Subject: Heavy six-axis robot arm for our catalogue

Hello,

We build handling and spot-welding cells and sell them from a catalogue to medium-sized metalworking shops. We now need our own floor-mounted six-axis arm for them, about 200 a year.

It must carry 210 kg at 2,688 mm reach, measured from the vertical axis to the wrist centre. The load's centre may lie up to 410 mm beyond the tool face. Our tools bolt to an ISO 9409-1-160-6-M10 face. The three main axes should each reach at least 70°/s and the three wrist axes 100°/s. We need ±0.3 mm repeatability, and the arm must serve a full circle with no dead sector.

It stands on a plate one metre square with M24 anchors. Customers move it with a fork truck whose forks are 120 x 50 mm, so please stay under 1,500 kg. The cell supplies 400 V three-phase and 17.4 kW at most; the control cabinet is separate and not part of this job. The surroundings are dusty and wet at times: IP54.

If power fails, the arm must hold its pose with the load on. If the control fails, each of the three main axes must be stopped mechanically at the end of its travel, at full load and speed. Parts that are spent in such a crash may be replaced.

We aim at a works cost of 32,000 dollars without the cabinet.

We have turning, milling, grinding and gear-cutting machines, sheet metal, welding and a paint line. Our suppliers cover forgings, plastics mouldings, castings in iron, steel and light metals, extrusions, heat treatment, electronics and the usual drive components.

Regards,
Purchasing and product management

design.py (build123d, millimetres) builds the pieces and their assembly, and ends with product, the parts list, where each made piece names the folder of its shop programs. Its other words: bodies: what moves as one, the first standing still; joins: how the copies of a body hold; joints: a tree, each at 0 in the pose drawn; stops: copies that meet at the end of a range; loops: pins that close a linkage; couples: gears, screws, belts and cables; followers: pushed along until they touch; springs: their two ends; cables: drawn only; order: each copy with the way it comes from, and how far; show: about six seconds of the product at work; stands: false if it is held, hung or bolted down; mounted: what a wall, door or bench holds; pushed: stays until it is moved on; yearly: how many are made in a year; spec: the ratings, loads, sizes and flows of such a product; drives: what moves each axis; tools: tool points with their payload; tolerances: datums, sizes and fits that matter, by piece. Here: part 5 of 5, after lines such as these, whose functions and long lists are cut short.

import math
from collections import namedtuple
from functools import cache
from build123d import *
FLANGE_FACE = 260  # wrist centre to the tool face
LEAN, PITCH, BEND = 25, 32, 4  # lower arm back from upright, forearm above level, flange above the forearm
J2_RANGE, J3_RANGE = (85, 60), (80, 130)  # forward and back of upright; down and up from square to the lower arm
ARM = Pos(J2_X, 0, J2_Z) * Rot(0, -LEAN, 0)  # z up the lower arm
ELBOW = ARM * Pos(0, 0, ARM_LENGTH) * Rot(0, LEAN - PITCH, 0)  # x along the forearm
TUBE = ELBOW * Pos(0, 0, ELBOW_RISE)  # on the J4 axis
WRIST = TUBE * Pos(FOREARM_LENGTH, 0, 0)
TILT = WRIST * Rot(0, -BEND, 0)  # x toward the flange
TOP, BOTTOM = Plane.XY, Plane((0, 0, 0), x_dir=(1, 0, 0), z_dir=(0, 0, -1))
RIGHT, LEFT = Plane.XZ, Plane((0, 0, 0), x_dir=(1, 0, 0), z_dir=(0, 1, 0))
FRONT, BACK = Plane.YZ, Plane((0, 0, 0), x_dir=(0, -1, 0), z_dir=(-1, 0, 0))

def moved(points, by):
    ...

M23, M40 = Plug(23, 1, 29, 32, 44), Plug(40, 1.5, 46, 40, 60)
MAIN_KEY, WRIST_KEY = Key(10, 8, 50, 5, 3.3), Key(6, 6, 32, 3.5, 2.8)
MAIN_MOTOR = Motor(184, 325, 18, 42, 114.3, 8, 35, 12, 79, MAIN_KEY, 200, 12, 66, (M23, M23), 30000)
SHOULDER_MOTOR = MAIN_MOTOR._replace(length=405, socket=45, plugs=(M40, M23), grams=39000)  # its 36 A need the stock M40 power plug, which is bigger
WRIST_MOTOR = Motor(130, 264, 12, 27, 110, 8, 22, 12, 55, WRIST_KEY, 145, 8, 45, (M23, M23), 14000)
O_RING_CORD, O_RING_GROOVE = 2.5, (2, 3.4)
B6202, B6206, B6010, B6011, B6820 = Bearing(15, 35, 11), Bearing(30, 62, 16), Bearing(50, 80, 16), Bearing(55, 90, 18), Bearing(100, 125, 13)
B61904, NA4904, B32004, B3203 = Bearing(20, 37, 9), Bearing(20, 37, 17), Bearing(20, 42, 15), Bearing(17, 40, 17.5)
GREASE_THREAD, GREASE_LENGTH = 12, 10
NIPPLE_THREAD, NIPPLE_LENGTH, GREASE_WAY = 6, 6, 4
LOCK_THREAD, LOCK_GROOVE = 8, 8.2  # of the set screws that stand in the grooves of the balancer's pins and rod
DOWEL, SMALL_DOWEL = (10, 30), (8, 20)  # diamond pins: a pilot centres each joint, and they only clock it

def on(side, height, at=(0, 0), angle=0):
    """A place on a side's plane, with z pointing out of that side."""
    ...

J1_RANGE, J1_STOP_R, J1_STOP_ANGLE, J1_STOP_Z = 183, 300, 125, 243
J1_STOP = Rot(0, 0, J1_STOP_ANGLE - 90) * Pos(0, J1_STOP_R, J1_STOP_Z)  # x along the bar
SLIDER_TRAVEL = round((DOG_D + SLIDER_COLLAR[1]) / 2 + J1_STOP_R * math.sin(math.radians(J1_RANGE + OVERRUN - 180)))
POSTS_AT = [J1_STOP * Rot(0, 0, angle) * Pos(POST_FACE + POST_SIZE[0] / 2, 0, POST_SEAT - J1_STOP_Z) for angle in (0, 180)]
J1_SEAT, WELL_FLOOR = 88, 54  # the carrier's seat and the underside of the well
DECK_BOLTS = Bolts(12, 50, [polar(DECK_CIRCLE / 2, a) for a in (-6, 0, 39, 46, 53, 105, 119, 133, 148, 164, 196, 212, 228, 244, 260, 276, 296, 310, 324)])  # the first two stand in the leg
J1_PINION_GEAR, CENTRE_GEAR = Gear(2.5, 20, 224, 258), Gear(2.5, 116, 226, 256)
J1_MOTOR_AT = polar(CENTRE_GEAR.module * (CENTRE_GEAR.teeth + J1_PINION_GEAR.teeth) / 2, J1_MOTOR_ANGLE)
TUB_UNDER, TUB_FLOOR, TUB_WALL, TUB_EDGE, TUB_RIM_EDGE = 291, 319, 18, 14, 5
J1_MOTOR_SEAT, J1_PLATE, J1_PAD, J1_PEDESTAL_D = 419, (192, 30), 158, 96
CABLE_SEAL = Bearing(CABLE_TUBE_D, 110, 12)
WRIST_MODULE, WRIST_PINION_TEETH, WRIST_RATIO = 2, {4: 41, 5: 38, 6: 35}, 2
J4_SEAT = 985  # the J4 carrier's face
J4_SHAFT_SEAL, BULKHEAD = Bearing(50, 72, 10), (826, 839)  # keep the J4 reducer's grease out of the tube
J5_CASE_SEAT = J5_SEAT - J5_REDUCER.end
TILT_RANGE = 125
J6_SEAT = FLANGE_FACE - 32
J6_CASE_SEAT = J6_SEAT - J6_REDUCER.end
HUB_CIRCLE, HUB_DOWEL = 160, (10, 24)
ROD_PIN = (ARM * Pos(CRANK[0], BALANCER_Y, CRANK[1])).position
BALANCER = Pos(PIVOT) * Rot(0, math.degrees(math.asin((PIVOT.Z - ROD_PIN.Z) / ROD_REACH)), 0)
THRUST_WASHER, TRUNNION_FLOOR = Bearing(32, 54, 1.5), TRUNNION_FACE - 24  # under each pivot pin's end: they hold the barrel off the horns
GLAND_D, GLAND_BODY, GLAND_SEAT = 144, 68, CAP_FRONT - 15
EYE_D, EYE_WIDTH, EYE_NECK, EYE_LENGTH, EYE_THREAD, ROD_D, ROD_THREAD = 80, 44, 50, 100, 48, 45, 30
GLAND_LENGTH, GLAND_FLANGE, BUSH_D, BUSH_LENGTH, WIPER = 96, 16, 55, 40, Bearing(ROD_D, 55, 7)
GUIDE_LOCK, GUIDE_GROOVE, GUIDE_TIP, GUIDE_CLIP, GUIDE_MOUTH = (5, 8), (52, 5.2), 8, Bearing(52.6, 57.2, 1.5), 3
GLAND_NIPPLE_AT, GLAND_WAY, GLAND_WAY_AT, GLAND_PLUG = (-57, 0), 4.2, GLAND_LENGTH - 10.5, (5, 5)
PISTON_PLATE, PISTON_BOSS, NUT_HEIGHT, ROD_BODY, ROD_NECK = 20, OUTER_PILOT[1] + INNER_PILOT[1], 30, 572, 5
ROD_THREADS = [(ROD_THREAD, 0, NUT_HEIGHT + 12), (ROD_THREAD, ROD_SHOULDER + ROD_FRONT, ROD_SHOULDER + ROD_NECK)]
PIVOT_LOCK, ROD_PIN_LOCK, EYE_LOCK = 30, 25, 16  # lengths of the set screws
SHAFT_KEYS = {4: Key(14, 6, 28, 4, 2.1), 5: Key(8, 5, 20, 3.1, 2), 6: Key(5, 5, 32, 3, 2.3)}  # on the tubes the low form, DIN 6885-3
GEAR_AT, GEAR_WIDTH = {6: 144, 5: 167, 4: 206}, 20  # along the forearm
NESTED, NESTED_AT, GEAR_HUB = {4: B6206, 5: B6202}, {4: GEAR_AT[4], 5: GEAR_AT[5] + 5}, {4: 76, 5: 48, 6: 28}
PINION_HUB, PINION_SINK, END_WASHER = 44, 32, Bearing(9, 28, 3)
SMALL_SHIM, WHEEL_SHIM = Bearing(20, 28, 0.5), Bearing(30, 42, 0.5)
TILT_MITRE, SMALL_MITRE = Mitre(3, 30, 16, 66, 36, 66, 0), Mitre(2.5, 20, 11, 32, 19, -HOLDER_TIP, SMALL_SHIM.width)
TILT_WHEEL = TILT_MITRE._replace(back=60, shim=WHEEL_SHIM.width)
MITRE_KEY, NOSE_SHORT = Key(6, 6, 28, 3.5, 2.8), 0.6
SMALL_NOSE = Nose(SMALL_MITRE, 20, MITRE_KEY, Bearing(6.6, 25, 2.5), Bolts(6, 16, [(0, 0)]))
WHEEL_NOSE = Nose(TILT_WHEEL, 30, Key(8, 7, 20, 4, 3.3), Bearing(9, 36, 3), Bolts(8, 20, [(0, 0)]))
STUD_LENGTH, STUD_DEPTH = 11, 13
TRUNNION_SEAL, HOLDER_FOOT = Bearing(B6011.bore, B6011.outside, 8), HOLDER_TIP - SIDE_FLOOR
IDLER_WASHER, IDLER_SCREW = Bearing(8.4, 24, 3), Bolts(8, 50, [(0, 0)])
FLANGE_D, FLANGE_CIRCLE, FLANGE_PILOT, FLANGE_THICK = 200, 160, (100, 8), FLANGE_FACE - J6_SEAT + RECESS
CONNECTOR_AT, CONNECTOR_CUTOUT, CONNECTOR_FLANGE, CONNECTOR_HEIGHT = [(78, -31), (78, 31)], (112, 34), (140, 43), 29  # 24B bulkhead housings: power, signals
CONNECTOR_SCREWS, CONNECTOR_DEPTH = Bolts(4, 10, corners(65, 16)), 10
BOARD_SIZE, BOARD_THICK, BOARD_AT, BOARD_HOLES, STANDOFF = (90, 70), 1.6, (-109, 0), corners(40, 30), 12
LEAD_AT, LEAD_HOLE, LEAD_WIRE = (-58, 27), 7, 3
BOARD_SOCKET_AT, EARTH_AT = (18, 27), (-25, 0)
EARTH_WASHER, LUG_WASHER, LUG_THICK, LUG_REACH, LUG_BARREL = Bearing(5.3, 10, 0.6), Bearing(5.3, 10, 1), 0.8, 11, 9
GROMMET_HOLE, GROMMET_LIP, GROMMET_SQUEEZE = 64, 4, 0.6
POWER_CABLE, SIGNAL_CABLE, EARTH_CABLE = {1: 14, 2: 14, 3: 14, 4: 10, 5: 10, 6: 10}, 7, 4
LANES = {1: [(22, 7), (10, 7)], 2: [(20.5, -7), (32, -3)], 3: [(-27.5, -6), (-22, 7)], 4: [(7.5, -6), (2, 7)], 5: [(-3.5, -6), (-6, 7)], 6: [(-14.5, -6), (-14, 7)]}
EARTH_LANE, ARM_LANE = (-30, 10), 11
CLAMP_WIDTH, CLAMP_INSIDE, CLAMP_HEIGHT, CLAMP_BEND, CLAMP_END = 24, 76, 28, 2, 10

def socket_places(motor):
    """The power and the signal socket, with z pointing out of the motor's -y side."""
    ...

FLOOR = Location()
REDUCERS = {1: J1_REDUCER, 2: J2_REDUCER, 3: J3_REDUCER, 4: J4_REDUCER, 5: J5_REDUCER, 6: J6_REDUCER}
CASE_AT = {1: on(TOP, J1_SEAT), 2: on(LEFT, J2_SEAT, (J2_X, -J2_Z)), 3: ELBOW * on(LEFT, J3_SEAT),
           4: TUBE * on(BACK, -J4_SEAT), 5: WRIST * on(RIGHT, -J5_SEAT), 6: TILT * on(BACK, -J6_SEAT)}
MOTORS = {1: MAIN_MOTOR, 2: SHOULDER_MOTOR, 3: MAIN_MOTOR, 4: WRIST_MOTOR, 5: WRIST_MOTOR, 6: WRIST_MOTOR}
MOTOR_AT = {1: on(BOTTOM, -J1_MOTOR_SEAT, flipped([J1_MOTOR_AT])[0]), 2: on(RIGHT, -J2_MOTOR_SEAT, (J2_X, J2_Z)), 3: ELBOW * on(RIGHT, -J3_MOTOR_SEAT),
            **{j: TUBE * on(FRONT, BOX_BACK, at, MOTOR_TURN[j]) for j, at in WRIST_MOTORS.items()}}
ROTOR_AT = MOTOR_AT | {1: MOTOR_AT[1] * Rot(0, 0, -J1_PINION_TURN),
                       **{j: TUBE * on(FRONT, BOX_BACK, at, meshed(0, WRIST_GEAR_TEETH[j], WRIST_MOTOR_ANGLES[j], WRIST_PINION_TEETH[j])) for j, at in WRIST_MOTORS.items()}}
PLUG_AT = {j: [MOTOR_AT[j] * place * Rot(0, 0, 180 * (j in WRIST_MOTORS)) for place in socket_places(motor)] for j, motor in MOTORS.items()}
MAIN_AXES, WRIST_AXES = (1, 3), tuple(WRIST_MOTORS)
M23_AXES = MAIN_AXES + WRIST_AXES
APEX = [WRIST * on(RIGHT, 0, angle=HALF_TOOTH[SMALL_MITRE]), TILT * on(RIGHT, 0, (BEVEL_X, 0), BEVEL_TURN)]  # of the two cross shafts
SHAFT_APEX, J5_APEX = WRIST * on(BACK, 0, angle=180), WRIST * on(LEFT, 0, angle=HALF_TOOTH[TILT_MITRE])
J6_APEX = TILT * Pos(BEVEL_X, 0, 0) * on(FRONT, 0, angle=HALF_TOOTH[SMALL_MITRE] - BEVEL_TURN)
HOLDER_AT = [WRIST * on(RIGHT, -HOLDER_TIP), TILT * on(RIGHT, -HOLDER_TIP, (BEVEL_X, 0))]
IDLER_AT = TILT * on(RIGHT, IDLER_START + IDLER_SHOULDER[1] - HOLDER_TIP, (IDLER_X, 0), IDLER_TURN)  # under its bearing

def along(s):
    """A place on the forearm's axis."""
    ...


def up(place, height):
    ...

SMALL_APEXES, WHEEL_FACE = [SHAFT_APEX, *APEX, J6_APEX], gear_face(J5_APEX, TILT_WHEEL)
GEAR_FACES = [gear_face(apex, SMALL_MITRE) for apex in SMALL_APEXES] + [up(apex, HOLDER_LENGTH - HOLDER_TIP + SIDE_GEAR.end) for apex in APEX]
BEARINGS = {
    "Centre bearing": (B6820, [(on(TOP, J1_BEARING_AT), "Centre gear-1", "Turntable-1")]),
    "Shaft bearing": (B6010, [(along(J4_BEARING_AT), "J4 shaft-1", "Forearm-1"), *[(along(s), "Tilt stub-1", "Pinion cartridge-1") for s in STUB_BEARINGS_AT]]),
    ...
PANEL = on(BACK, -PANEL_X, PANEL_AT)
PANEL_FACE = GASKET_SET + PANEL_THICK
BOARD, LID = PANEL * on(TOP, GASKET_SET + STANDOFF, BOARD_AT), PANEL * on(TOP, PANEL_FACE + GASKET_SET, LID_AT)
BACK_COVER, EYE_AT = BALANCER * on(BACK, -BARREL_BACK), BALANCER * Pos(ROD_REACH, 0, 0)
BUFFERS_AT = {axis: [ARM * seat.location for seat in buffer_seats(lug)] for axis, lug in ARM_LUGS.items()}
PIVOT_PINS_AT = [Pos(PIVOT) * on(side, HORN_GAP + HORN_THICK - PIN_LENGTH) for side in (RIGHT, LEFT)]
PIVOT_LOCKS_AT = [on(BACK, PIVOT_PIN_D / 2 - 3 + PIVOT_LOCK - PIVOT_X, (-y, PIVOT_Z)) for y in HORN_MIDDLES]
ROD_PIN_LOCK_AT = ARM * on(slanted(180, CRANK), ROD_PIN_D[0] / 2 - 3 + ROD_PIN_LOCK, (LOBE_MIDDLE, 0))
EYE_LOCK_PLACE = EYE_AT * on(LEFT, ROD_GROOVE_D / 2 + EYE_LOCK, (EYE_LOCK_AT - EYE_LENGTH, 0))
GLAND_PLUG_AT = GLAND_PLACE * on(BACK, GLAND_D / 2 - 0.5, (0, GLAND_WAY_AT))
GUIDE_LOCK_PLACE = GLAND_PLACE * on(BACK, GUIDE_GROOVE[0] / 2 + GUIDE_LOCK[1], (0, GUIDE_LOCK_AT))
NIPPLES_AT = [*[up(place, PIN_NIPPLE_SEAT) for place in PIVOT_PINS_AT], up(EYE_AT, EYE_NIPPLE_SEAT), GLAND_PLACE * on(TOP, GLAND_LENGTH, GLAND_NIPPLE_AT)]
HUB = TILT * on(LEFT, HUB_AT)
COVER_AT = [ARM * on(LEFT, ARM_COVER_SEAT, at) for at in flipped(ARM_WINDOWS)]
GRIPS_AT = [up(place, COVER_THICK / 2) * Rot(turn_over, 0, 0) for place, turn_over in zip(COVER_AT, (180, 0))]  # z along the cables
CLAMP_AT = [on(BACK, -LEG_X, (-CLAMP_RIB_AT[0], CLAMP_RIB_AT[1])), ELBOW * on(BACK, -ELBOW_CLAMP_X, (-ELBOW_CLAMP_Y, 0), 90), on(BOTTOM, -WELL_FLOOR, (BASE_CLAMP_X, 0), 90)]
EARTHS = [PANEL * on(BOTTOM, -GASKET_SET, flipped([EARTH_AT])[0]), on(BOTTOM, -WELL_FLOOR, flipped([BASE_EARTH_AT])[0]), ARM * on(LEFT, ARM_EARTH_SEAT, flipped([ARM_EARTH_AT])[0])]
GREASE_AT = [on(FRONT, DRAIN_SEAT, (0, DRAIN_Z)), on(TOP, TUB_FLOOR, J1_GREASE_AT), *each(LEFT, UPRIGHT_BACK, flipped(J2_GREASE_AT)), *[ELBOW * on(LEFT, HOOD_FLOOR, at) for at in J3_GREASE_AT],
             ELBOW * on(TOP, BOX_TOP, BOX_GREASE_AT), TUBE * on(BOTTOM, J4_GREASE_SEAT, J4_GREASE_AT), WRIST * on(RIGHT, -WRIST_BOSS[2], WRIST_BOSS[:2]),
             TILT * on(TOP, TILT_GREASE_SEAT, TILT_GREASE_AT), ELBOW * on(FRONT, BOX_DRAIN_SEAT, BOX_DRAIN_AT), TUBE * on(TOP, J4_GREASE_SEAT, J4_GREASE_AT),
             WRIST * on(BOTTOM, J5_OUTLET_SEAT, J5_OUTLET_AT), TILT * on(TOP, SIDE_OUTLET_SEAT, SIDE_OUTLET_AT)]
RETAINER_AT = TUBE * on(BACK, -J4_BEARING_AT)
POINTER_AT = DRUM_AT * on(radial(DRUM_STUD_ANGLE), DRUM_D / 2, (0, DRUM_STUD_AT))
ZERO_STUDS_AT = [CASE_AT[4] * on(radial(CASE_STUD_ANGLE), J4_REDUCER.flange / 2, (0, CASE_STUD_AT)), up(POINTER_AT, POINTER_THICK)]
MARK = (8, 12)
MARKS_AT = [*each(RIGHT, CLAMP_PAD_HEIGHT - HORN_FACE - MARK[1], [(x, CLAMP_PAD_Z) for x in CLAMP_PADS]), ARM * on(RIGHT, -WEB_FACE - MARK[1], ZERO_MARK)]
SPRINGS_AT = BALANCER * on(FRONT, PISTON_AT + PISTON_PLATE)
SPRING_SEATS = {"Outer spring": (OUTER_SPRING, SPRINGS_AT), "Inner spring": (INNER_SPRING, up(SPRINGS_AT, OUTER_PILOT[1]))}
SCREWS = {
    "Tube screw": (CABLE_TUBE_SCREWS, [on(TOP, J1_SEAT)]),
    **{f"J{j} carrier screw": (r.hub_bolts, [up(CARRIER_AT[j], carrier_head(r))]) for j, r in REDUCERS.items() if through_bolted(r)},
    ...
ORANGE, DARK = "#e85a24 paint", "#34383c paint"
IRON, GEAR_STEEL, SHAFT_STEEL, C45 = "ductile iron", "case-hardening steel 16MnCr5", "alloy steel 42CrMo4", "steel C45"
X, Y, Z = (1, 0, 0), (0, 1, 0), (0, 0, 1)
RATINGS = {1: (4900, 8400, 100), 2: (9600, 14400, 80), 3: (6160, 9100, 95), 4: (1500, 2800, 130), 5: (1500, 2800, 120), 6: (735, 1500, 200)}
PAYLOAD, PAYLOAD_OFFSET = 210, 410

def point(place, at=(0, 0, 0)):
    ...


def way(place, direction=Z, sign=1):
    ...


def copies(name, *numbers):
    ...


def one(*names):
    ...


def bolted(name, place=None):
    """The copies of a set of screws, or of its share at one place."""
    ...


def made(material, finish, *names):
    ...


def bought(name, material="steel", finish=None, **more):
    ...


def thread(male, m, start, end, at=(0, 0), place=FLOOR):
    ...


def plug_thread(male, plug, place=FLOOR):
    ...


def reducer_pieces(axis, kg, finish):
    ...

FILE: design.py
def motor_pieces(kind, motor, rating, brake):
    name = f"AC servo motor {motor.square}, 400 V {rating}, to 3500 rpm, with 24 V brake of {brake} N m, absolute encoder and thermal protector"
    sockets = [plug_thread(True, plug, place) for plug, place in zip(motor.plugs, socket_places(motor))]
    return {f"{kind} stator": bought(name, finish=DARK, grams=0.62 * motor.grams, threads=sockets),
            f"{kind} rotor": bought(name, grams=0.24 * motor.grams, threads=[thread(False, motor.m, motor.tip, motor.tip - 2.75 * motor.m)]),
            f"{kind} brake": bought(name, grams=0.12 * motor.grams), f"{kind} encoder": bought(name, "aluminium", grams=0.02 * motor.grams)}


def sized(kind, size):
    return "{} {:g} x {:g} x {:g}".format(kind, *size)


def oil_seal(size):
    return bought(sized("oil seal DIN 3760 AS", size), "rubber FKM", "black rubber")


def mitre_piece(mitre, bore):
    return bought(f"ground mitre gear, module {mitre.module}, {mitre.teeth} teeth, bore {bore} H7 with keyway")


def shim_piece(size):
    return bought(sized("shim ring DIN 988", size))


def key_piece(key):
    return bought(f"parallel key DIN 6885 A {key.width} x {key.height} x {key.length}")


BEARING_NAMES = {B6202: "ball bearing 6202-2RS C3", B6206: "ball bearing 6206-2RS C3", B6010: "ball bearing 6010-2RS C3", B6011: "ball bearing 6011-2RS C3", B6820: "ball bearing 6820-2RS C3",
                 B61904: "ball bearing 61904-2RS C3", NA4904: "needle bearing NA 4904", B32004: "taper roller bearing 32004 X", B3203: "double-row angular-contact ball bearing 3203 C3"}
PAINTED_SCREWS = ("J1 case screw", "J4 case screw", "J5 case screw", "J6 case screw", "J5 carrier screw", "Cap screw", "Gland screw", "Forearm screw", "Wrist screw", "Wrist cover screw",
                  "Hub screw", "Barrel cover screw", "J4 motor screw", "J5 motor screw", "J6 motor screw")
PIECES = {
    **made(IRON, ORANGE, "Base", "Neck ring", "Turntable", "Lower arm", "Elbow housing", "Forearm", "Wrist body", "Tilt housing", "Balancer barrel", "Balancer cap", "Rod eye"),
    **made("aluminium A356", ORANGE, "Wrist cover", "Battery lid"),
    **made(C45, ORANGE, "Wrist drum", "Cheek hub", "Gland", "Stop post"),
    **made("hardened shaft steel", "chrome", "Balancer rod"),  # hard-chromed and left unpainted, since it slides through the wiper
    **made("mild steel S235", ORANGE, "Shoulder buffer", "Elbow buffer"),
    **made("mild steel S235", "zinc steel", "Stop slider"), **made(SHAFT_STEEL, "zinc steel", "Stop bar"), **made(SHAFT_STEEL, ORANGE, "Stop dog"),
    **made("steel DC01", "steel", "Cartridge shim"),  # cut in several thicknesses, of which the nominal one is drawn
    **made(GEAR_STEEL, ORANGE, "Pivot pin", "Rod pin"),
    **made(C45, DARK, "Tool flange"),
    **made(C45, "steel", "Piston", "Guide tube", "Cable tube", "J4 shaft", "J5 shaft", "Pinion cartridge", "Stub spacer", "Tilt trunnion", "Bevel holder", "Idler stud"),
    **made(SHAFT_STEEL, "steel", "J6 shaft", "Tilt stub", "Flange stub", "Shaft coupling", "Cross shaft"),  # from quenched and tempered bar
    **made("acetal (POM)", "black plastic", "Cable guard"),
    # After hardening a gear maker grinds the flanks to ISO 1328 grade 6. The shop has no such machine, so its plans hob them to size and leave that step out
    **made(GEAR_STEEL, "steel", "Centre gear", "J1 pinion", "J4 pinion", "J5 pinion", "J6 pinion", "J4 gear", "J5 gear", "J6 gear", "Side gear", "Idler gear"),
    **made("phosphor bronze", "bronze", "Rod bush"),
    **made("spring steel", "blackened steel", "Outer spring", "Inner spring"),  # preset and shot-peened for 740 MPa at the end of the range, ends ground, and one wound left-handed so that they can't mesh
    **made("mild steel S235", ORANGE, "Connector plate", "Barrel cover", "Cable cover", "Harness clamp", "Zero pointer"),

    **made("rubber NBR", "black rubber", "Plate gasket", "Lid gasket"),  # the bolted faces of the gear rooms have liquid gasket, which isn't drawn
    **made("FR4", "green plastic", "Battery board"),
    **reducer_pieces(1, 84, ORANGE), **reducer_pieces(2, 62, DARK), **reducer_pieces(3, 36, DARK), **reducer_pieces(4, 20, ORANGE), **reducer_pieces(5, 10, ORANGE), **reducer_pieces(6, 9, ORANGE),
    **motor_pieces("Main", MAIN_MOTOR, "5.5 kW, 35 N m at 1500 rpm", 72), **motor_pieces("Shoulder", SHOULDER_MOTOR, "7.5 kW, 48 N m at 1500 rpm", 90),
    **motor_pieces("Wrist", WRIST_MOTOR, "3 kW, 14.3 N m at 2000 rpm", 24),
    "Power plug": bought("M23 angled power plug, keyed, 8 poles, 630 V 30 A", "zinc", "black plastic", grams=150, threads=[plug_thread(False, M23)]),
    "Shoulder plug": bought("M40 angled power plug, keyed, 8 poles, 630 V 70 A", "zinc", "black plastic", grams=450, threads=[plug_thread(False, M40)]),
    "Signal plug": bought("M23 angled signal plug, keyed, 12 poles", "zinc", "black plastic", grams=130, threads=[plug_thread(False, M23)]),
    "Power connector": bought("heavy-duty connector 24B, bulkhead housing with two levers, power and brake modules, 690 V 40 A", "aluminium", "grey paint", grams=450),
    "Signal connector": bought("heavy-duty connector 24B, bulkhead housing with two levers and 46 signal contacts", "aluminium", "grey paint", grams=400),
    "Main motor O-ring": {"bought": f"ORING {MAIN_MOTOR.pilot - 2 * O_RING_GROOVE[0]:g}x{O_RING_CORD}"},
    "Wrist motor O-ring": {"bought": f"ORING {WRIST_MOTOR.pilot - 2 * O_RING_GROOVE[0]:g}x{O_RING_CORD}"},
    "Main motor key": key_piece(MAIN_KEY), "Wrist motor key": key_piece(WRIST_KEY),
    **{f"J{j} shaft key": key_piece(key) for j, key in SHAFT_KEYS.items()},
    "Stub key": key_piece(SHAFT_KEYS[4]), "Input key": key_piece(WHEEL_NOSE.key), "Mitre key": key_piece(MITRE_KEY), "Cross key": key_piece(MITRE_KEY),
    **{f"{name} {part}": bought(BEARING_NAMES[size]) for name, (size, _) in BEARINGS.items() for part in ("inner", "outer")},
    "Pivot bearing": bought("sealed needle bearing HK 5022-RS"), "Eye bearing": bought("sealed needle bearing HK 4018-RS"), "Pinion bearing": bought("needle bearing NK 60/25"),
    "Thrust washer": bought(sized("PTFE-lined thrust washer", THRUST_WASHER)), "Shaft bush": bought("sintered bronze bush 18 x 22 x 18", "sintered bronze", "bronze"),
    "Tilt mitre pinion": mitre_piece(TILT_MITRE, B6010.bore), "Tilt mitre wheel": mitre_piece(TILT_WHEEL, WHEEL_NOSE.d), "Small mitre gear": mitre_piece(SMALL_MITRE, SMALL_NOSE.d),
    "Tube seal": oil_seal(CABLE_SEAL), "Shaft seal": oil_seal(J4_SHAFT_SEAL), "Trunnion seal": oil_seal(TRUNNION_SEAL), "Wiper": bought(sized("rod wiper", WIPER), "rubber NBR", ORANGE),
    "Grommet": bought(f"split strain-relief grommet {GROMMET_HOLE} for eight cables", "rubber EPDM", "black rubber"), "Lead grommet": bought("cable grommet 7 / 3", "rubber EPDM", "black rubber"),
    "Piston nut": bought("self-locking nut DIN 980 V M30 x 2", threads=[thread(False, ROD_THREAD, 0, NUT_HEIGHT)]),
    **{name: bought(sized("shaft end washer", size)) for name, size in (("End washer", END_WASHER), ("Mitre washer", SMALL_NOSE.washer), ("Wheel washer", WHEEL_NOSE.washer), ("Idler washer", IDLER_WASHER))},
    "Retainer washer": bought("large washer ISO 7093 M5"), "Lid washer": {"bought": "NYLON M4"},
    "Mitre shim": shim_piece(SMALL_SHIM), "Bearing shim": shim_piece(SMALL_SHIM), "Wheel shim": shim_piece(WHEEL_SHIM),
    **{f"{name} set screw": {"bought": f"ISO4026 M{LOCK_THREAD}x{length}", "finish": ORANGE} for name, length in (("Pivot", PIVOT_LOCK), ("Rod pin", ROD_PIN_LOCK), ("Eye", EYE_LOCK))},
    **{name: {"bought": "ISO4026 M{}x{}".format(*size)} for name, size in (("Gland plug", GLAND_PLUG), ("Guide set screw", GUIDE_LOCK))},
    "Guide circlip": bought(f"snap ring for bores SB {BUSH_D}", "spring steel", "blackened steel", flexible=True),
    "Bore circlip": bought("snap ring for bores SB 37", "spring steel", "blackened steel", flexible=True),
    **{f"J{j} gear circlip": bought(f"snap ring for bores SB {size.outside}", "spring steel", "blackened steel", flexible=True) for j, size in NESTED.items()},
    "Idler circlip": bought(f"snap ring for bores SB {B3203.outside}", "spring steel", "blackened steel", flexible=True),
    "Nose circlip": bought("circlip DIN 471, 50 x 2", "spring steel", "blackened steel", flexible=True),
    "Trunnion circlip": bought("circlip DIN 471, 55 x 2", "spring steel", "blackened steel", flexible=True),
    "Grease plug": bought("socket screw plug M12 x 10, with thread sealant", finish=ORANGE, threads=[thread(True, GREASE_THREAD, 0, -GREASE_LENGTH)]),
    "Grease nipple": bought("flush grease nipple DIN 3405 A M6", finish="zinc steel", threads=[thread(True, NIPPLE_THREAD, 0, -NIPPLE_LENGTH)]),
    "Zero stud": bought("mastering stud M6", finish=ORANGE, threads=[thread(True, 6, 0, -STUD_LENGTH)]),
    **{name: {"bought": "ISO2338 {}x{}".format(*size)} for name, size in (("Zero pin", MARK), ("Hub dowel", HUB_DOWEL))},
    **{name: bought("diamond locating pin {} x {}, shank m6, head f7".format(*size)) for name, size in (("Deck dowel", DOWEL), ("Link dowel", SMALL_DOWEL))},
    "Earth lock washer": bought("serrated lock washer DIN 6798 A 5.3"), "Earth lug": bought("flag ring terminal M5, 4 mm2", "copper"), "Lug washer": {"bought": "ISO7089 M5"},
    "Standoff": {"bought": f"STANDOFF M3x{STANDOFF}"},
    **{name: {"bought": f"ISO4762 M{bolts.m}x{bolts.length}", "finish": ORANGE if name in PAINTED_SCREWS else "blackened steel"} for name, (bolts, _) in SCREWS.items()},
}
PIECES["Balancer rod"]["threads"] = [thread(True, *ends) for ends in ROD_THREADS]
PIECES["Rod eye"]["threads"] = [thread(False, ROD_THREAD, EYE_LENGTH, EYE_LENGTH - EYE_THREAD, place=BACK.location)]

MOTOR_COPY = {1: ("Main", 1), 2: ("Shoulder", 1), 3: ("Main", 2), 4: ("Wrist", 1), 5: ("Wrist", 2), 6: ("Wrist", 3)}


def motor_part(axis, part):
    return "{} {}-{}".format(MOTOR_COPY[axis][0], part, MOTOR_COPY[axis][1])


def on_motor(axis, part):
    """A motor's key or O-ring."""
    return f"Wrist motor {part}-{axis - 3}" if axis in WRIST_AXES else f"Main motor {part}-{axis}"


def plugs(axis):
    return [f"Power plug-{M23_AXES.index(axis) + 1}" if axis in M23_AXES else "Shoulder plug-1", f"Signal plug-{axis}"]


def motor_fixed(axis):
    return [*[motor_part(axis, part) for part in ("stator", "brake", "encoder")], on_motor(axis, "O-ring"), *plugs(axis), *bolted(f"J{axis} motor screw")]


def rotor(axis):
    pinion = [f"J{axis} pinion-1", f"End washer-{axis - 3}", f"Pinion screw-{axis - 3}"] if axis in WRIST_AXES else one("J1 pinion", "Draw bolt") if axis == 1 else one(f"J{axis} input")
    return [motor_part(axis, "rotor"), on_motor(axis, "key"), *pinion]


def case(axis):
    return one(f"J{axis} case") + one(f"J{axis} seal") * (axis > 1) + bolted(f"J{axis} case screw")


def carrier(axis):
    return one(f"J{axis} carrier") + bolted(f"J{axis} carrier screw")


def gear_ends(*numbers):
    """The end washers and screws of the small mitre gears (1 to 4) and the side gears (5, 6)."""
    return copies("Mitre washer", *numbers) + copies("Mitre screw", *numbers)


def earthing(number):
    return [f"{name}-{number}" for name in ("Earth lock washer", "Earth lug", "Lug washer", "Earth screw")]


BODIES = {
    "base": one("Base", "Cable tube", "J1 seal", "Stop bar") + carrier(1) + copies("Stop post", 1, 2) + bolted("Post screw"),
    "stop slider": one("Stop slider"),
    "turntable": one("Turntable", "Neck ring", "Tube seal", "Cable guard", "Pinion bearing", "Harness clamp", "Stop dog", "Dog screw") + case(1) + case(2) + motor_fixed(1) + motor_fixed(2)
    + bolted("Deck screw") + bolted("Guard screw") + bolted("Clamp screw", 0) + copies("Grease plug", 2, 3, 4)
    + [copy for name in ("Deck dowel", "Pivot pin", "Pivot set screw", "Grease nipple", "Zero pin") for copy in copies(name, 1, 2)],
    "lower arm": one("Lower arm", "Rod pin", "Rod pin set screw") + carrier(2) + carrier(3) + bolted("Cable cover screw") + bolted("Buffer screw") + earthing(3) + ["Zero pin-3"]
    + [copy for name in ("Cable cover", "Grommet", "Shoulder buffer", "Elbow buffer") for copy in copies(name, 1, 2)],
    "upper arm": one("Elbow housing", "Forearm", "Shaft seal", "Zero stud", "Link dowel") + case(3) + case(4) + [copy for j in (3, *WRIST_AXES) for copy in motor_fixed(j)] + bolted("Forearm screw")
    + bolted("Retainer screw") + copies("Retainer washer", 1, 2, 3) + ["Harness clamp-2"] + bolted("Clamp screw", 1) + copies("Grease plug", 5, 6, 7, 8, 11, 12),
    "wrist": one("Wrist drum", "Wrist body", "Pinion cartridge", "Cartridge shim", "Tilt trunnion", "Trunnion circlip", "Zero pointer") + carrier(4) + case(5) + bolted("Wrist screw") + bolted("Trunnion screw")
    + bolted("Cartridge screw") + ["Zero stud-2", "Link dowel-2"] + copies("Grease plug", 9, 13),
    "tilt": one("Tilt housing", "Cheek hub", "Wrist cover", "Trunnion seal", "Bevel holder", "Idler stud", "Idler washer", "Idler screw") + carrier(5) + case(6) + bolted("Holder screw")
    + bolted("Wrist cover screw") + bolted("Hub screw") + copies("Hub dowel", 1, 2, 3, 4) + copies("Grease plug", 10, 14),
    "flange": one("Tool flange") + carrier(6) + ["Link dowel-3"],
    "barrel": one("Balancer barrel", "Balancer cap", "Barrel cover", "Gland", "Gland plug", "Guide tube", "Guide set screw", "Guide circlip", "Wiper", "Outer spring", "Inner spring")
    + copies("Pivot bearing", 1, 2) + copies("Thrust washer", 1, 2) + copies("Rod bush", 1, 2) + ["Grease nipple-4"] + bolted("Cap screw") + bolted("Gland screw") + bolted("Barrel cover screw"),
    "rod": one("Balancer rod", "Piston", "Piston nut", "Rod eye", "Eye set screw") + copies("Eye bearing", 1, 2) + ["Grease nipple-3"],
    **{f"J{j} rotor": rotor(j) for j in MOTORS},
    "centre gear": one("Centre gear", "J1 input") + bolted("Centre gear screw"),
    "J4 shaft": one("J4 shaft", "J4 gear", "J4 gear circlip", "J4 shaft key", "J4 input"),
    "J5 shaft": one("J5 shaft", "J5 gear", "J5 gear circlip", "J5 shaft key", "Shaft bush", "Tilt stub", "Stub key", "Tilt mitre pinion", "Nose circlip", "Stub spacer", "Bore circlip"),
    "J6 shaft": one("J6 shaft", "J6 gear", "J6 shaft key", "Shaft coupling", "Flange stub", "Mitre key", "Small mitre gear", "Mitre shim") + gear_ends(1),
    "J5 input": one("J5 input", "Tilt mitre wheel", "Wheel shim", "Input key", "Wheel washer", "Wheel screw"),
    "first cross shaft": one("Cross shaft", "Side gear", "Bearing shim") + ["Small mitre gear-2", "Mitre shim-2"] + copies("Cross key", 1, 2) + gear_ends(2, 5),
    "idler": one("Idler gear", "Idler circlip"),
    "second cross shaft": ["Cross shaft-2", "Side gear-2", "Bearing shim-2", "Small mitre gear-3", "Mitre shim-3"] + copies("Cross key", 3, 4) + gear_ends(3, 6),
    "J6 input": ["J6 input-1", "Small mitre gear-4", "Mitre shim-4", "Mitre key-2"] + gear_ends(4),
}
RING_SEATS = [(f"{name} {part}-{k}", seat) for name, (_, seats) in BEARINGS.items() for k, (_, *pair) in enumerate(seats, 1) for part, seat in zip(("inner", "outer"), pair)]
for ring_copy, seat in RING_SEATS:
    next(members for members in BODIES.values() if seat in members).append(ring_copy)

SLIDING_RINGS = one("Centre bearing outer", "Shaft bearing outer", "Idler bearing inner")
PRESSED = [
    *[pair for pair in RING_SEATS if pair[0] not in SLIDING_RINGS], *[(f"J{j} gear-1", f"J{j} shaft-1") for j in WRIST_AXES],
    *[(f"Side gear-{k}", f"Cross shaft-{k}") for k in (1, 2)], ("Shaft coupling-1", "Flange stub-1"), ("Tilt mitre pinion-1", "Tilt stub-1"), ("Tilt mitre wheel-1", "J5 input-1"),
    *zip(copies("Small mitre gear", 1, 2, 3, 4), ("Flange stub-1", "Cross shaft-1", "Cross shaft-2", "J6 input-1")),
    *[(f"Pivot bearing-{k}", "Balancer barrel-1") for k in (1, 2)], *[(f"Eye bearing-{k}", "Rod eye-1") for k in (1, 2)], ("Pinion bearing-1", "Turntable-1"),
    ("Rod bush-1", "Gland-1"), ("Rod bush-2", "Guide tube-1"), ("Guide tube-1", "Gland-1"), ("Wiper-1", "Gland-1"), ("Shaft bush-1", "J5 shaft-1"), *[(f"Grommet-{k}", f"Cable cover-{k}") for k in (1, 2)],
    ("J1 seal-1", "Base-1"), ("Tube seal-1", "Turntable-1"), ("Shaft seal-1", "Forearm-1"), ("Trunnion seal-1", "Tilt housing-1"),
    *zip(copies("Zero pin", 1, 2, 3), ("Turntable-1", "Turntable-1", "Lower arm-1")), *[(f"Deck dowel-{k}", "Neck ring-1") for k in (1, 2)],
    *zip(copies("Link dowel", 1, 2, 3), one("Elbow housing", "Wrist drum", "J6 carrier")), *[(f"Standoff-{k}", "Connector plate-1") for k in (1, 2, 3, 4)],
    *[(f"Hub dowel-{k}", "Tilt housing-1") for k in (1, 2, 3, 4)],
]


def hinge(name, parent, child, place, axis=Z, **more):
    return {"name": name, "type": "hinge", "on": parent, "moves": child, "at": point(place), "axis": way(place, axis), **more}


def spindle(body, parent, place, axis=Z):
    return hinge(body, parent, body, place, axis)


# Ranges from the zero pose: J1 +-183, J2 85 forward and 60 back, J3 80 down and 130 up, J4 +-220, J5 +-125, J6 +-360.
# They are the controller's; just beyond each end of J1 the slider meets a post, and of J2 and J3 a buffer on the lower arm meets a cast stop.
JOINTS = [
    hinge("J1", "base", "turntable", CASE_AT[1], range=[-J1_RANGE, J1_RANGE]),
    hinge("J2", "turntable", "lower arm", CASE_AT[2], range=[LEAN - J2_RANGE[1], LEAN + J2_RANGE[0]]),
    hinge("J3", "lower arm", "upper arm", CASE_AT[3], range=[PITCH - LEAN - J3_RANGE[1], PITCH - LEAN + J3_RANGE[0]]),
    hinge("J4", "upper arm", "wrist", along(J4_SEAT), range=[-220, 220]),
    hinge("J5", "wrist", "tilt", WRIST, Y, range=[BEND - TILT_RANGE, BEND + TILT_RANGE]),
    hinge("J6", "tilt", "flange", TILT * on(FRONT, J6_SEAT), range=[-360, 360]),
    hinge("balancer", "turntable", "barrel", BALANCER, Y),
    {"name": "stroke", "type": "slide", "on": "barrel", "moves": "rod", "at": point(BALANCER, (GLAND_SEAT, 0, 0)), "axis": way(BALANCER, X), "range": [-70, 132]},
    {"name": "J1 stop", "type": "slide", "on": "base", "moves": "stop slider", "at": point(J1_STOP), "axis": way(J1_STOP, X), "range": [-SLIDER_TRAVEL, SLIDER_TRAVEL]},
    spindle("centre gear", "turntable", on(TOP, CENTRE_GEAR.start)), spindle("J1 rotor", "turntable", on(TOP, J1_MOTOR_SEAT, J1_MOTOR_AT)),
    spindle("J2 rotor", "turntable", MOTOR_AT[2]), *[spindle(f"J{j} rotor", "upper arm", MOTOR_AT[j]) for j in (3, *WRIST_AXES)],
    *[spindle(f"J{j} shaft", "upper arm", along(GEAR_AT[j])) for j in WRIST_AXES],
    spindle("J5 input", "wrist", up(J5_APEX, J5_CASE_SEAT)), spindle("first cross shaft", "tilt", HOLDER_AT[0]),
    spindle("idler", "tilt", IDLER_AT), spindle("second cross shaft", "tilt", HOLDER_AT[1]), spindle("J6 input", "tilt", TILT * on(FRONT, J6_CASE_SEAT)),
]


def geared(follower, driver, ratio, *between, **more):
    return {"follows": follower, "drive": driver, "ratio": ratio, "between": list(between), **more}


INPUT_BODY = {1: "centre gear", 2: "J2 rotor", 3: "J3 rotor", 4: "J4 shaft", 5: "J5 input", 6: "J6 input"}
# The wrist is a differential: the J5 shaft turns 75 times J5 plus once J4, the J6 shaft 45 times J6 plus once J5 and once J4,
# and the controller adds these turns to keep the mitre gears in step. A couple has one driver, so each shaft follows its own axis only
COUPLES = [
    *[geared(INPUT_BODY[j], f"J{j}", r.ratio, f"J{j} input-1", f"J{j} carrier-1", unit=True) for j, r in REDUCERS.items()],
    geared("J1 rotor", "centre gear", -CENTRE_GEAR.teeth / J1_PINION_GEAR.teeth, "J1 pinion-1", "Centre gear-1"),
    geared("J5 shaft", "J5 input", 1, "Tilt mitre pinion-1", "Tilt mitre wheel-1"),
    geared("second cross shaft", "J6 input", -1, "Small mitre gear-3", "Small mitre gear-4"),
    geared("idler", "second cross shaft", -1, "Idler gear-1", "Side gear-2"),
    geared("first cross shaft", "idler", -1, "Side gear-1", "Idler gear-1"),
    geared("J6 shaft", "first cross shaft", 1, "Small mitre gear-1", "Small mitre gear-2"),
    *[geared(f"J{j} rotor", f"J{j} shaft", -WRIST_RATIO, f"J{j} pinion-1", f"J{j} gear-1") for j in WRIST_AXES],
]

DRIVES = [{"joint": f"J{j}", "by": [motor_part(j, "stator"), motor_part(j, "rotor")], "rated": rated, "peak": peak, "speed": speed, "brake": True,
           **({"with": f"J{j - 1}"} if j > 4 else {})} for j, (rated, peak, speed) in RATINGS.items()]


# ---------------------------------------------------------------- order of assembly
def put(names, place=None, travel=0, direction=Z, sign=1):
    """A step; the pieces come from that direction of a place."""
    names = [names] if isinstance(names, str) else names
    return {"put": names} | ({"from": way(place, direction, sign), "travel": travel} if place else {})


def back(names, place, travel, direction=Z):
    return put(names, place, travel, direction, -1)


def drive_in(name, place=None):
    bolts, places = SCREWS[name]
    return put(bolted(name, place), places[place or 0], bolts.length + 2)


def drive_round(name):
    """Screws round a neck: each comes in from the side, then goes down its hole."""
    bolts, (place,) = SCREWS[name]
    return [{"put": [copy], "path": [way(place, (0, 0, bolts.length + 14)), way(place, (*at, 0))]} for copy, at in zip(bolted(name), bolts.points)]


def lay_key(copy, place, reach):
    """A key that a housing partly covers goes along the shaft, then into its seat."""
    return {"put": [copy], "path": [way(place, (5, 0, 0)), way(place, (0, 0, reach))]}


def group(name, *steps):
    return {"group": name, "steps": list(steps)}


def bearing(name, number=1):
    return [f"{name} inner-{number}", f"{name} outer-{number}"]


def reducer_group(axis, *more):
    return group(f"J{axis} reducer", put(one(f"J{axis} case", f"J{axis} carrier", f"J{axis} input") + one(f"J{axis} seal") * (axis > 1)), *more)


def motor_steps(axis):
    """The motor is dressed on the bench, and goes in with its pinion."""
    place, (shaft, key, *pinion) = ROTOR_AT[axis], rotor(axis)
    dress = [put(copy, place, 140) for copy in pinion if "input" not in copy]
    return [group(f"J{axis} motor", put([motor_part(axis, part) for part in ("stator", "brake", "encoder")] + [shaft]), put(on_motor(axis, "O-ring"), place, 90), put(key, place, 15, X), *dress),
            back(f"@J{axis} motor", place, 220), drive_in(f"J{axis} motor screw"), put(plugs(axis), PLUG_AT[axis][0], 20)]


def shaft_steps(axis, rear_bearing, *retaining):
    """A drive shaft goes in from the front, its bearing, key and gear from behind."""
    shaft = "@bushed shaft" if axis == 5 else f"J{axis} shaft-1"
    return [back(rear_bearing, AXIAL, 60), *retaining, put(shaft, AXIAL, 1000), lay_key(f"J{axis} shaft key-1", AXIAL, -60), back(f"J{axis} gear-1", AXIAL, 70)]


def gear_end_steps(number):
    return [put(f"Mitre washer-{number}", GEAR_FACES[number - 1], 10), drive_in("Mitre screw", number - 1)]


def cross_group(k, holder):
    place = APEX[k]
    return group(f"cross drive {k + 1}", put(holder), back(bearing("Cross bearing", 2 * k + 1), place, 20), put(f"Cross shaft-{k + 1}", place, 130), put(f"Bearing shim-{k + 1}", place, 50),
                 put(bearing("Cross bearing", 2 * k + 2), place, 50), back(f"Mitre shim-{k + 2}", place, 40), put(f"Cross key-{2 * k + 1}", place, 10, X), lay_key(f"Cross key-{2 * k + 2}", place, 40),
                 back(f"Small mitre gear-{k + 2}", place, 40), *gear_end_steps(k + 2))


def singly(name, places, travel):
    return [put(f"{name}-{k}", place, travel) for k, place in enumerate(places, 1)]


def grease(*numbers):
    return [put(f"Grease plug-{n}", GREASE_AT[n - 1], 15) for n in numbers]


def earth_steps(k):
    return [*[put(copy, EARTHS[k], 10) for copy in earthing(k + 1)[:-1]], drive_in("Earth screw", k)]


AXIAL = along(0)
ORDER = [
    group("base", put("Base-1"), *earth_steps(1), put("Harness clamp-3", CLAMP_AT[2], 10), drive_in("Clamp screw", 2)), put("@base"), *grease(1), put("Cable tube-1", FLOOR, 30), drive_in("Tube screw"),
    group("J1 stop", put("Stop bar-1"), put("Stop slider-1", J1_STOP, 300, X), *[put(f"Stop post-{k}", place, 60, X) for k, place in enumerate(POSTS_AT, 1)]), put("@J1 stop", FLOOR, 30), drive_in("Post screw"),
    reducer_group(1), put("@J1 reducer", FLOOR, 260), drive_in("J1 carrier screw"), put("J1 seal-1", FLOOR, 50),
    put("Centre gear-1", FLOOR, 120), drive_in("Centre gear screw"), put(bearing("Centre bearing"), FLOOR, 60),
    put("Neck ring-1", FLOOR, 140), drive_in("J1 case screw"), put(copies("Deck dowel", 1, 2), FLOOR, 30),
    group("turntable", put("Turntable-1"), put("Pinion bearing-1", FLOOR, 140), back("Stop dog-1", FLOOR, 50), drive_in("Dog screw")), put("@turntable", FLOOR, 80),
    *[{"put": [copy], "path": [[0, 0, DECK_BOLTS.length + 2], [-120, 0, 0], [0, 0, 560]]} for copy in bolted("Deck screw")[:2]], put(bolted("Deck screw")[2:], FLOOR, DECK_BOLTS.length + 2),
    put("Tube seal-1", FLOOR, 30), put("Cable guard-1", FLOOR, 20), drive_in("Guard screw"),
    *grease(2, 3, 4), put(copies("Zero pin", 1, 2), MARKS_AT[0], 20), put("Harness clamp-1", CLAMP_AT[0], 10), drive_in("Clamp screw", 0),
    reducer_group(2), reducer_group(3),
    group("arm", put("Lower arm-1"), *singly("Shoulder buffer", BUFFERS_AT[2], 15), *singly("Elbow buffer", BUFFERS_AT[3], 15), *[drive_in("Buffer screw", k) for k in range(4)], *earth_steps(2),
          put("@J2 reducer", CASE_AT[2], 30), drive_in("J2 carrier screw"), put("@J3 reducer", CASE_AT[3], 30), drive_in("J3 carrier screw"),
          put(copies("Cable cover", 1, 2), COVER_AT[0], 10), drive_in("Cable cover screw"), put(copies("Grommet", 1, 2), COVER_AT[0], 10), put("Zero pin-3", MARKS_AT[2], 20)),
    back("@arm", CASE_AT[2], 450), drive_in("J2 case screw"), *motor_steps(2), *motor_steps(1),
    group("gland", put("Gland-1"), back("Rod bush-1", SPRINGS_AT, 90), back("Guide tube-1", SPRINGS_AT, 50), put("Guide set screw-1", GUIDE_LOCK_PLACE, 12), back("Rod bush-2", SPRINGS_AT, 50),
          back("Guide circlip-1", SPRINGS_AT, 15), put("Wiper-1", SPRINGS_AT, 15), put("Gland plug-1", GLAND_PLUG_AT, 10), put("Grease nipple-4", NIPPLES_AT[3], 15)),
    group("spring pack", put("Balancer rod-1"), back("Piston-1", SPRINGS_AT, 90), back("Piston nut-1", SPRINGS_AT, 40), put("Inner spring-1", SPRINGS_AT, 650), put("Outer spring-1", SPRINGS_AT, 650)),
    group("eye", put("Rod eye-1"), back("Eye bearing-1", BALANCER, 25, Y), put("Eye bearing-2", BALANCER, 25, Y), put("Grease nipple-3", EYE_AT, 15)),
    group("balancer", put("Balancer barrel-1"), back("Thrust washer-1", BALANCER, 35, Y), back("Pivot bearing-1", BALANCER, 35, Y), put("Thrust washer-2", BALANCER, 35, Y), put("Pivot bearing-2", BALANCER, 35, Y),
          put("@spring pack", SPRINGS_AT, 560), put("Balancer cap-1", SPRINGS_AT, 220), drive_in("Cap screw"), put("@gland", SPRINGS_AT, 470), drive_in("Gland screw"),
          put("@eye", SPRINGS_AT, 60), put("Eye set screw-1", EYE_LOCK_PLACE, 20)),
    back("@balancer", SPRINGS_AT, 720), *singly("Pivot pin", PIVOT_PINS_AT, 80), *singly("Pivot set screw", PIVOT_LOCKS_AT, 35), *singly("Grease nipple", NIPPLES_AT[:2], 40),
    back("Rod pin-1", FLOOR, 120, Y), put("Rod pin set screw-1", ROD_PIN_LOCK_AT, 30), put("Barrel cover-1", BACK_COVER, 10), drive_in("Barrel cover screw"),
    put("Elbow housing-1", CASE_AT[3], 140), drive_in("J3 case screw"), *grease(5, 6, 7, 11), *motor_steps(3), put("Harness clamp-2", CLAMP_AT[1], 10), drive_in("Clamp screw", 1),

    group("bushed shaft", put("J5 shaft-1"), put("Shaft bush-1", AXIAL, 25)),
    group("forearm", put("Forearm-1"), *grease(8, 12), *shaft_steps(4, bearing("Shaft bearing"), put(copies("Retainer washer", 1, 2, 3), RETAINER_AT, 10), drive_in("Retainer screw")),
          put("Shaft seal-1", AXIAL, 90), *shaft_steps(5, bearing("Gear bearing"), back("J4 gear circlip-1", AXIAL, 20)),
          *shaft_steps(6, bearing("Small bearing"), back("J5 gear circlip-1", AXIAL, 20))),
    put("Link dowel-1", AXIAL, 20), put("@forearm", AXIAL, 150), *drive_round("Forearm screw"),
    reducer_group(4), put("@J4 reducer", AXIAL, 280), drive_in("J4 case screw"), put("Wrist drum-1", AXIAL, 200), drive_in("J4 carrier screw"), put("Link dowel-2", AXIAL, 20),
    put("Zero pointer-1", POINTER_AT, 10), *singly("Zero stud", ZERO_STUDS_AT, 15),
    group("inner stub", put("Flange stub-1"), back(bearing("Stub bearing"), AXIAL, 60), back("Shaft coupling-1", AXIAL, 50), put("Stub spacer-1", AXIAL, 110), put(bearing("Nose bearing"), AXIAL, 60),
          put("Mitre shim-1", AXIAL, 40), put("Mitre key-1", TUBE, 20, Y)),
    group("cartridge", put("Pinion cartridge-1"), back(bearing("Shaft bearing", 2), AXIAL, 140), put(bearing("Shaft bearing", 3), AXIAL, 30), back("Tilt stub-1", AXIAL, 220), put("Stub key-1", TUBE, 10, Y),
          put("Tilt mitre pinion-1", AXIAL, 50), put("Nose circlip-1", AXIAL, 15), put("@inner stub", AXIAL, 160), put("Bore circlip-1", AXIAL, 40), put("Small mitre gear-1", AXIAL, 40), *gear_end_steps(1)),
    group("wrist body", put("Wrist body-1"), back("Cartridge shim-1", AXIAL, 20), back("@cartridge", AXIAL, 240), drive_in("Cartridge screw")),
    # the wrist's motors come after the cartridge, so that the shafts turn by hand while their splines go in
    put("@wrist body", AXIAL, 130), *drive_round("Wrist screw"), *grease(9, 13), *motor_steps(6), *motor_steps(5), *motor_steps(4),
    reducer_group(5, back("Wheel shim-1", J5_APEX, 40), put("Input key-1", J5_APEX, 10, X), back("Tilt mitre wheel-1", J5_APEX, 40), put("Wheel washer-1", WHEEL_FACE, 10), drive_in("Wheel screw")),
    put("@J5 reducer", J5_APEX, 100), drive_in("J5 case screw"), put("Tilt housing-1", TILT, 240, X), put("Cheek hub-1", HUB, 40), drive_in("J5 carrier screw"), *grease(10, 14),
    cross_group(0, "Tilt trunnion-1"), put("@cross drive 1", APEX[0], 160), drive_in("Trunnion screw"), put(bearing("Trunnion bearing"), APEX[0], 80), drive_in("Hub screw"),
    put(copies("Hub dowel", 1, 2, 3, 4), HUB, 30), put("Trunnion circlip-1", APEX[0], 60), put("Trunnion seal-1", APEX[0], 60), put("Side gear-1", APEX[0], 50), *gear_end_steps(5),
    cross_group(1, "Bevel holder-1"), put("@cross drive 2", APEX[1], 160), drive_in("Holder screw"), put("Side gear-2", APEX[1], 50), *gear_end_steps(6),
    group("idler", put("Idler gear-1"), put(bearing("Idler bearing"), IDLER_AT, 25), put("Idler circlip-1", IDLER_AT, 15)),
    put("Idler stud-1", IDLER_AT, 60), put("@idler", IDLER_AT, 40), put("Idler washer-1", IDLER_AT, 20), drive_in("Idler screw"), put("Wrist cover-1", IDLER_AT, 20), drive_in("Wrist cover screw"),
    reducer_group(6, back("Mitre shim-4", J6_APEX, 40), lay_key("Mitre key-2", J6_APEX, -40), back("Small mitre gear-4", J6_APEX, 40), *gear_end_steps(4)),
    put("@J6 reducer", J6_APEX, 80), drive_in("J6 case screw"), put("Link dowel-3", J6_APEX, 20), put("Tool flange-1", J6_APEX, 20), drive_in("J6 carrier screw"),
    group("connector plate", put("Connector plate-1"), back(copies("Standoff", 1, 2, 3, 4), PANEL, 15), put(one("Power connector", "Signal connector"), PANEL, 25), drive_in("Connector screw"),
          *earth_steps(0), put("Lead grommet-1", PANEL, 12), put("Battery board-1", BOARD, 15), drive_in("Board screw")),
    put("Plate gasket-1", PANEL, 20), put("@connector plate", PANEL, 50), drive_in("Plate screw"), put("Lid gasket-1", LID, 40), put("Battery lid-1", LID, 40),
    put(copies("Lid washer", 1, 2, 3, 4), LID, 10), drive_in("Lid screw"),
]

# ---------------------------------------------------------------- harness
# The cabinet (3 x 400 V) is left out; its two cables plug into the connector plate. Rails:
#   motor power  0 to 400 V, three phases, from one drive an axis, through a cable and a plug of its own: J1 and J3 18 A and at most 30 A at peak,
#                J4 to J6 8 A and 15 A, all on 30 A plugs; J2 24 A and 36 A on a 70 A plug. The controller slows a full load at full reach,
#                so that the six together draw 17.4 kW at most
#   brakes       24 V, 1.2 A each, from each drive's brake output; they close when the current is off
#   encoders     5 V, 0.15 A each, from each drive's encoder input; the winding's thermal protector trips that drive
#   back-up      3.6 V, 0.6 mA, from the battery board, bridged to the six encoders in the signal connector
# A power cable (4 x 4 mm2 or 4 x 1.5 mm2, with a brake pair) runs from the power connector to each motor and its brake,
# a signal cable (four screened pairs) from the signal connector to each encoder. Plate, base and lower arm each have an earth wire;
# the power cables' earth cores reach the motors, and through their bare flanges turntable and elbow. The stop buttons of cabinet
# and pendant open two channels to the drives' safe-torque-off inputs and to the brake supply. Mains fuses are in the cabinet. There is no fan.
# The bundle is gripped on both sides of each joint: by the clamps in the base, on the turntable and on the elbow, and by the lower arm's two grommets.
# The rubber that lines each clamp, and the sleeve over the free runs, aren't drawn
CONTACT_ORDER, CONTACT_PITCH = (3, 6, 5, 4, 1, 2), 17


def station(body, place, at, heading, side, shift=0):
    """A cross-section of the harness: z along it, x toward that side."""
    heading = Vector(heading).normalized()
    return body, place * Plane(at, x_dir=Vector(side) - heading * heading.dot(Vector(side)), z_dir=heading).location * Pos(shift, 0, 0)


def passing(body, place, at=(0, 0), sign=1):
    return [body, point(place, (*at, 0)), way(place, Z, sign)]


# J1's twist spreads over the 750 between two clamps, 245 degrees a metre, in torsion cable for 360; the bend under the well gives the outer cables their length.
TRUNK = [station("base", FLOOR, (-245, -12, 36), (1, 0.2, -0.1), Y), station("base", CLAMP_AT[2], (0, 0, CLAMP_HEIGHT / 2), (0, -1, 0), (-1, 0, 0)),
         station("base", FLOOR, (-65, 0, 24), X, Y), station("base", FLOOR, (0, 0, J1_SEAT), Z, Y),
         station("turntable", FLOOR, (0, 0, TUB_FLOOR - 20), Z, (-1, 2, 0)), station("turntable", FLOOR, (62, 34, 361), (2, 1.3, -0.1), (-1, 2, 0)),
         station("turntable", FLOOR, (128, 116, 356), (1, 1.7, 0.3), (-2, 1, 0)), station("turntable", CLAMP_AT[0], (0, 0, CLAMP_HEIGHT / 2), Y, (-1, 0, 0))]
# Two free loops: at J2 1150 long at least, of which the ends of the range take up 1050; at J3 790, of which they take up 750.
ARM_RUN = [station("turntable", FLOOR, (158, 175, 690), (-0.1, 0.05, 1), Y, ARM_LANE), station("turntable", FLOOR, (45, 215, 950), (-0.6, 0, 0.8), (0.5, 1, 0.4), ARM_LANE),
           station("lower arm", ARM, (-190, 115, 580), (-0.2, -1, 0.2), (0.3, 0, 1), ARM_LANE), station("lower arm", ARM, (-112, -20, 455), (0.5, -0.5, -0.7), (1, 0, 0.7), ARM_LANE),
           station("lower arm", GRIPS_AT[0], (0, 0, 0), Z, X, ARM_LANE), station("lower arm", ARM, (-55, -235, 440), Z, X, ARM_LANE),
           station("lower arm", ARM, (-62, -235, 670), Z, X, ARM_LANE), station("lower arm", GRIPS_AT[1], (0, 0, 0), Z, X, ARM_LANE),
           station("lower arm", ARM, (-105, 15, 700), (-0.5, 0.8, -0.3), (0.5, 0, -0.9), ARM_LANE), station("lower arm", ARM, (-235, 90, 735), (-0.7, -0.2, 0.7), (-0.3, -0.8, -0.5), ARM_LANE),
           station("upper arm", ELBOW, (-300, -50, -215), (0.2, -0.6, 0.8), (-0.2, -0.8, -0.6), ARM_LANE), station("upper arm", ELBOW, (-268, -104, -80), Z, (0, -1, 0), ARM_LANE),
           station("upper arm", CLAMP_AT[1], (0, 0, CLAMP_HEIGHT / 2), Y, X, ARM_LANE)]
BRANCHES = {1: [station("turntable", FLOOR, (135, 265, 535), (-0.7, 0.8, 0.5), (1, 1, 0), -16)],
            2: [station("turntable", FLOOR, (195, 285, 526), (0.6, 1, 0), (0, 0, -1), -24)],
            3: [station("upper arm", ELBOW, (-150, 62, -75), (1, 0.3, -0.75), (0.7, 0, 1), 25), station("upper arm", ELBOW, (-15, 130, -118), (0.4, 1, 0), (1, -0.4, 1), 25)],
            4: [station("upper arm", ELBOW, (-206, 25, 80), Z, (0, -1, 0), -4), station("upper arm", ELBOW, (-206, -35, 170), (0.1, -1, 1), (0, -1, -1), -4)],
            5: [station("upper arm", ELBOW, (-215, 130, 105), (0, 1, 1), (0, -1, 1), 5)],
            6: [station("upper arm", ELBOW, (-215, 90, 190), (0, 0.6, 1), (0, -1, 0.6), 15)]}


def motor_cable(axis, kind):
    """kind 0: power, 1: signal."""
    contact = moved([(CONTACT_PITCH * (2.5 - CONTACT_ORDER.index(axis)), 0)], CONNECTOR_AT[kind])[0]
    stations, plug = TRUNK + ARM_RUN * (axis > 2) + BRANCHES[axis], MOTORS[axis].plugs[kind]
    through = [passing("base", CONTACTS, contact, -1), *[passing(body, place, LANES[axis][kind]) for body, place in stations],
               passing(stations[-1][0], PLUG_AT[axis][kind] * on(LEFT, plug.reach, (0, -plug.axis)), sign=-1)]
    return {"d": SIGNAL_CABLE if kind else POWER_CABLE[axis], "finish": "black rubber", "through": through}


def arch(start, end, rise):
    """A lead's turn between two points that it leaves and reaches from the same side."""
    a, b = Vector(start[1]), Vector(end[1])
    return [start, passing("base", Plane((a + b) / 2 + Vector(start[2]) * rise, z_dir=b - a).location), end]


CONTACTS = up(PANEL, PANEL_FACE - CONNECTOR_DEPTH)
LUGS = [passing(body, up(place, EARTH_WASHER.width + LUG_BARREL), (0, -LUG_REACH), sign) for body, place, sign in zip(("base", "base", "lower arm"), EARTHS, (1, 1, -1))]
EARTH_POLE, BATTERY_POLE = [moved([(-52, y)], at)[0] for y, at in zip((-10, 8), CONNECTOR_AT)]
EARTH_CONTACT, BATTERY_CONTACT = passing("base", CONTACTS, EARTH_POLE), passing("base", CONTACTS, BATTERY_POLE)
CABLES = [
    *[motor_cable(axis, kind) for axis in MOTORS for kind in (0, 1)],
    {"d": LEAD_WIRE, "finish": "red plastic", "through": arch(passing("base", up(BOARD, BOARD_THICK + 7), BOARD_SOCKET_AT), passing("base", up(PANEL, PANEL_FACE + 12), LEAD_AT, -1), 15)
     + arch(passing("base", CONTACTS, LEAD_AT, -1), BATTERY_CONTACT, 16)},
    {"d": LEAD_WIRE, "finish": "green plastic", "through": arch(LUGS[0], EARTH_CONTACT, 20)},
    {"d": LEAD_WIRE, "finish": "green plastic", "through": [LUGS[1], passing(*station("base", FLOOR, (-270, 45, 40), (-1, -0.5, 0.3), Y)), EARTH_CONTACT]},
    {"d": EARTH_CABLE, "finish": "green plastic",
     "through": [passing("base", CONTACTS, EARTH_POLE, -1), *[passing(body, place, EARTH_LANE) for body, place in TRUNK + ARM_RUN[:3]], LUGS[2]]},
]

TOOL_POINT, PAYLOAD_CENTRE = point(TILT, (FLANGE_FACE, 0, 0)), point(TILT, (FLANGE_FACE + PAYLOAD_OFFSET, 0, 0))
product = {
    "name": "Six-axis robot arm, 210 kg payload",
    "yearly": 200,
    "pieces": PIECES,
    "bodies": BODIES,
    "joins": [[*pair, "press"] for pair in PRESSED],
    "joints": JOINTS,
    "loops": [{"between": ["rod", "lower arm"], "at": point(Pos(ROD_PIN)), "axis": list(Y)}],
    "couples": COUPLES,
    "followers": [{"joint": "J1 stop", "between": ["Stop slider-1", "Stop dog-1"], "pushed": True}],
    "stops": [{"joint": "J1 stop", "at": sign * SLIDER_TRAVEL, "between": ["Stop slider-1", post]} for sign, post in zip((1, -1), copies("Stop post", 1, 2))],
    "springs": [{"copy": f"{name}-1", "from": ["rod", point(seat)], "to": ["barrel", point(up(seat, spring.fitted))]} for name, (spring, seat) in SPRING_SEATS.items()],
    "cables": CABLES,
    "drives": DRIVES,
    "tools": [{"on": "Tool flange-1", "at": TOOL_POINT, "payload_kg": PAYLOAD}],
    "order": ORDER,
    "tolerances": {"together": [["Tilt housing", "Cheek hub"]]},
    "show": [{"move": {"J1": -35, "J2": 62, "J3": 12, "J5": 48}, "seconds": 1.4}, {"move": {"J6": 90}, "seconds": 0.6},
             {"move": {"J1": 10, "J2": 22, "J3": 20, "J5": 80}, "seconds": 1}, {"move": {"J1": 85, "J2": 48, "J3": -10, "J4": 150, "J5": -60, "J6": -120}, "seconds": 1.6},
             {"move": {"J1": 0, "J2": 0, "J3": 0, "J4": 0, "J5": 0, "J6": 0}, "seconds": 1.6}],
    "stands": False,
    "mounted": ["Base-1"],
    # IP54 holds for gear rooms, motors, plugs and cells; the hollow of the base is open to the floor and drains there
    "spec": {"grams": 1257000, "volts": 400, "watts": 17400, "ip": 54, "mates": [["Tool flange-1", f"PCD {FLANGE_CIRCLE}"]],
             "loads": [{"on": "Tool flange-1", "newtons": round(9.81 * PAYLOAD), "way": [0, 0, -1], "at": PAYLOAD_CENTRE}]},
}
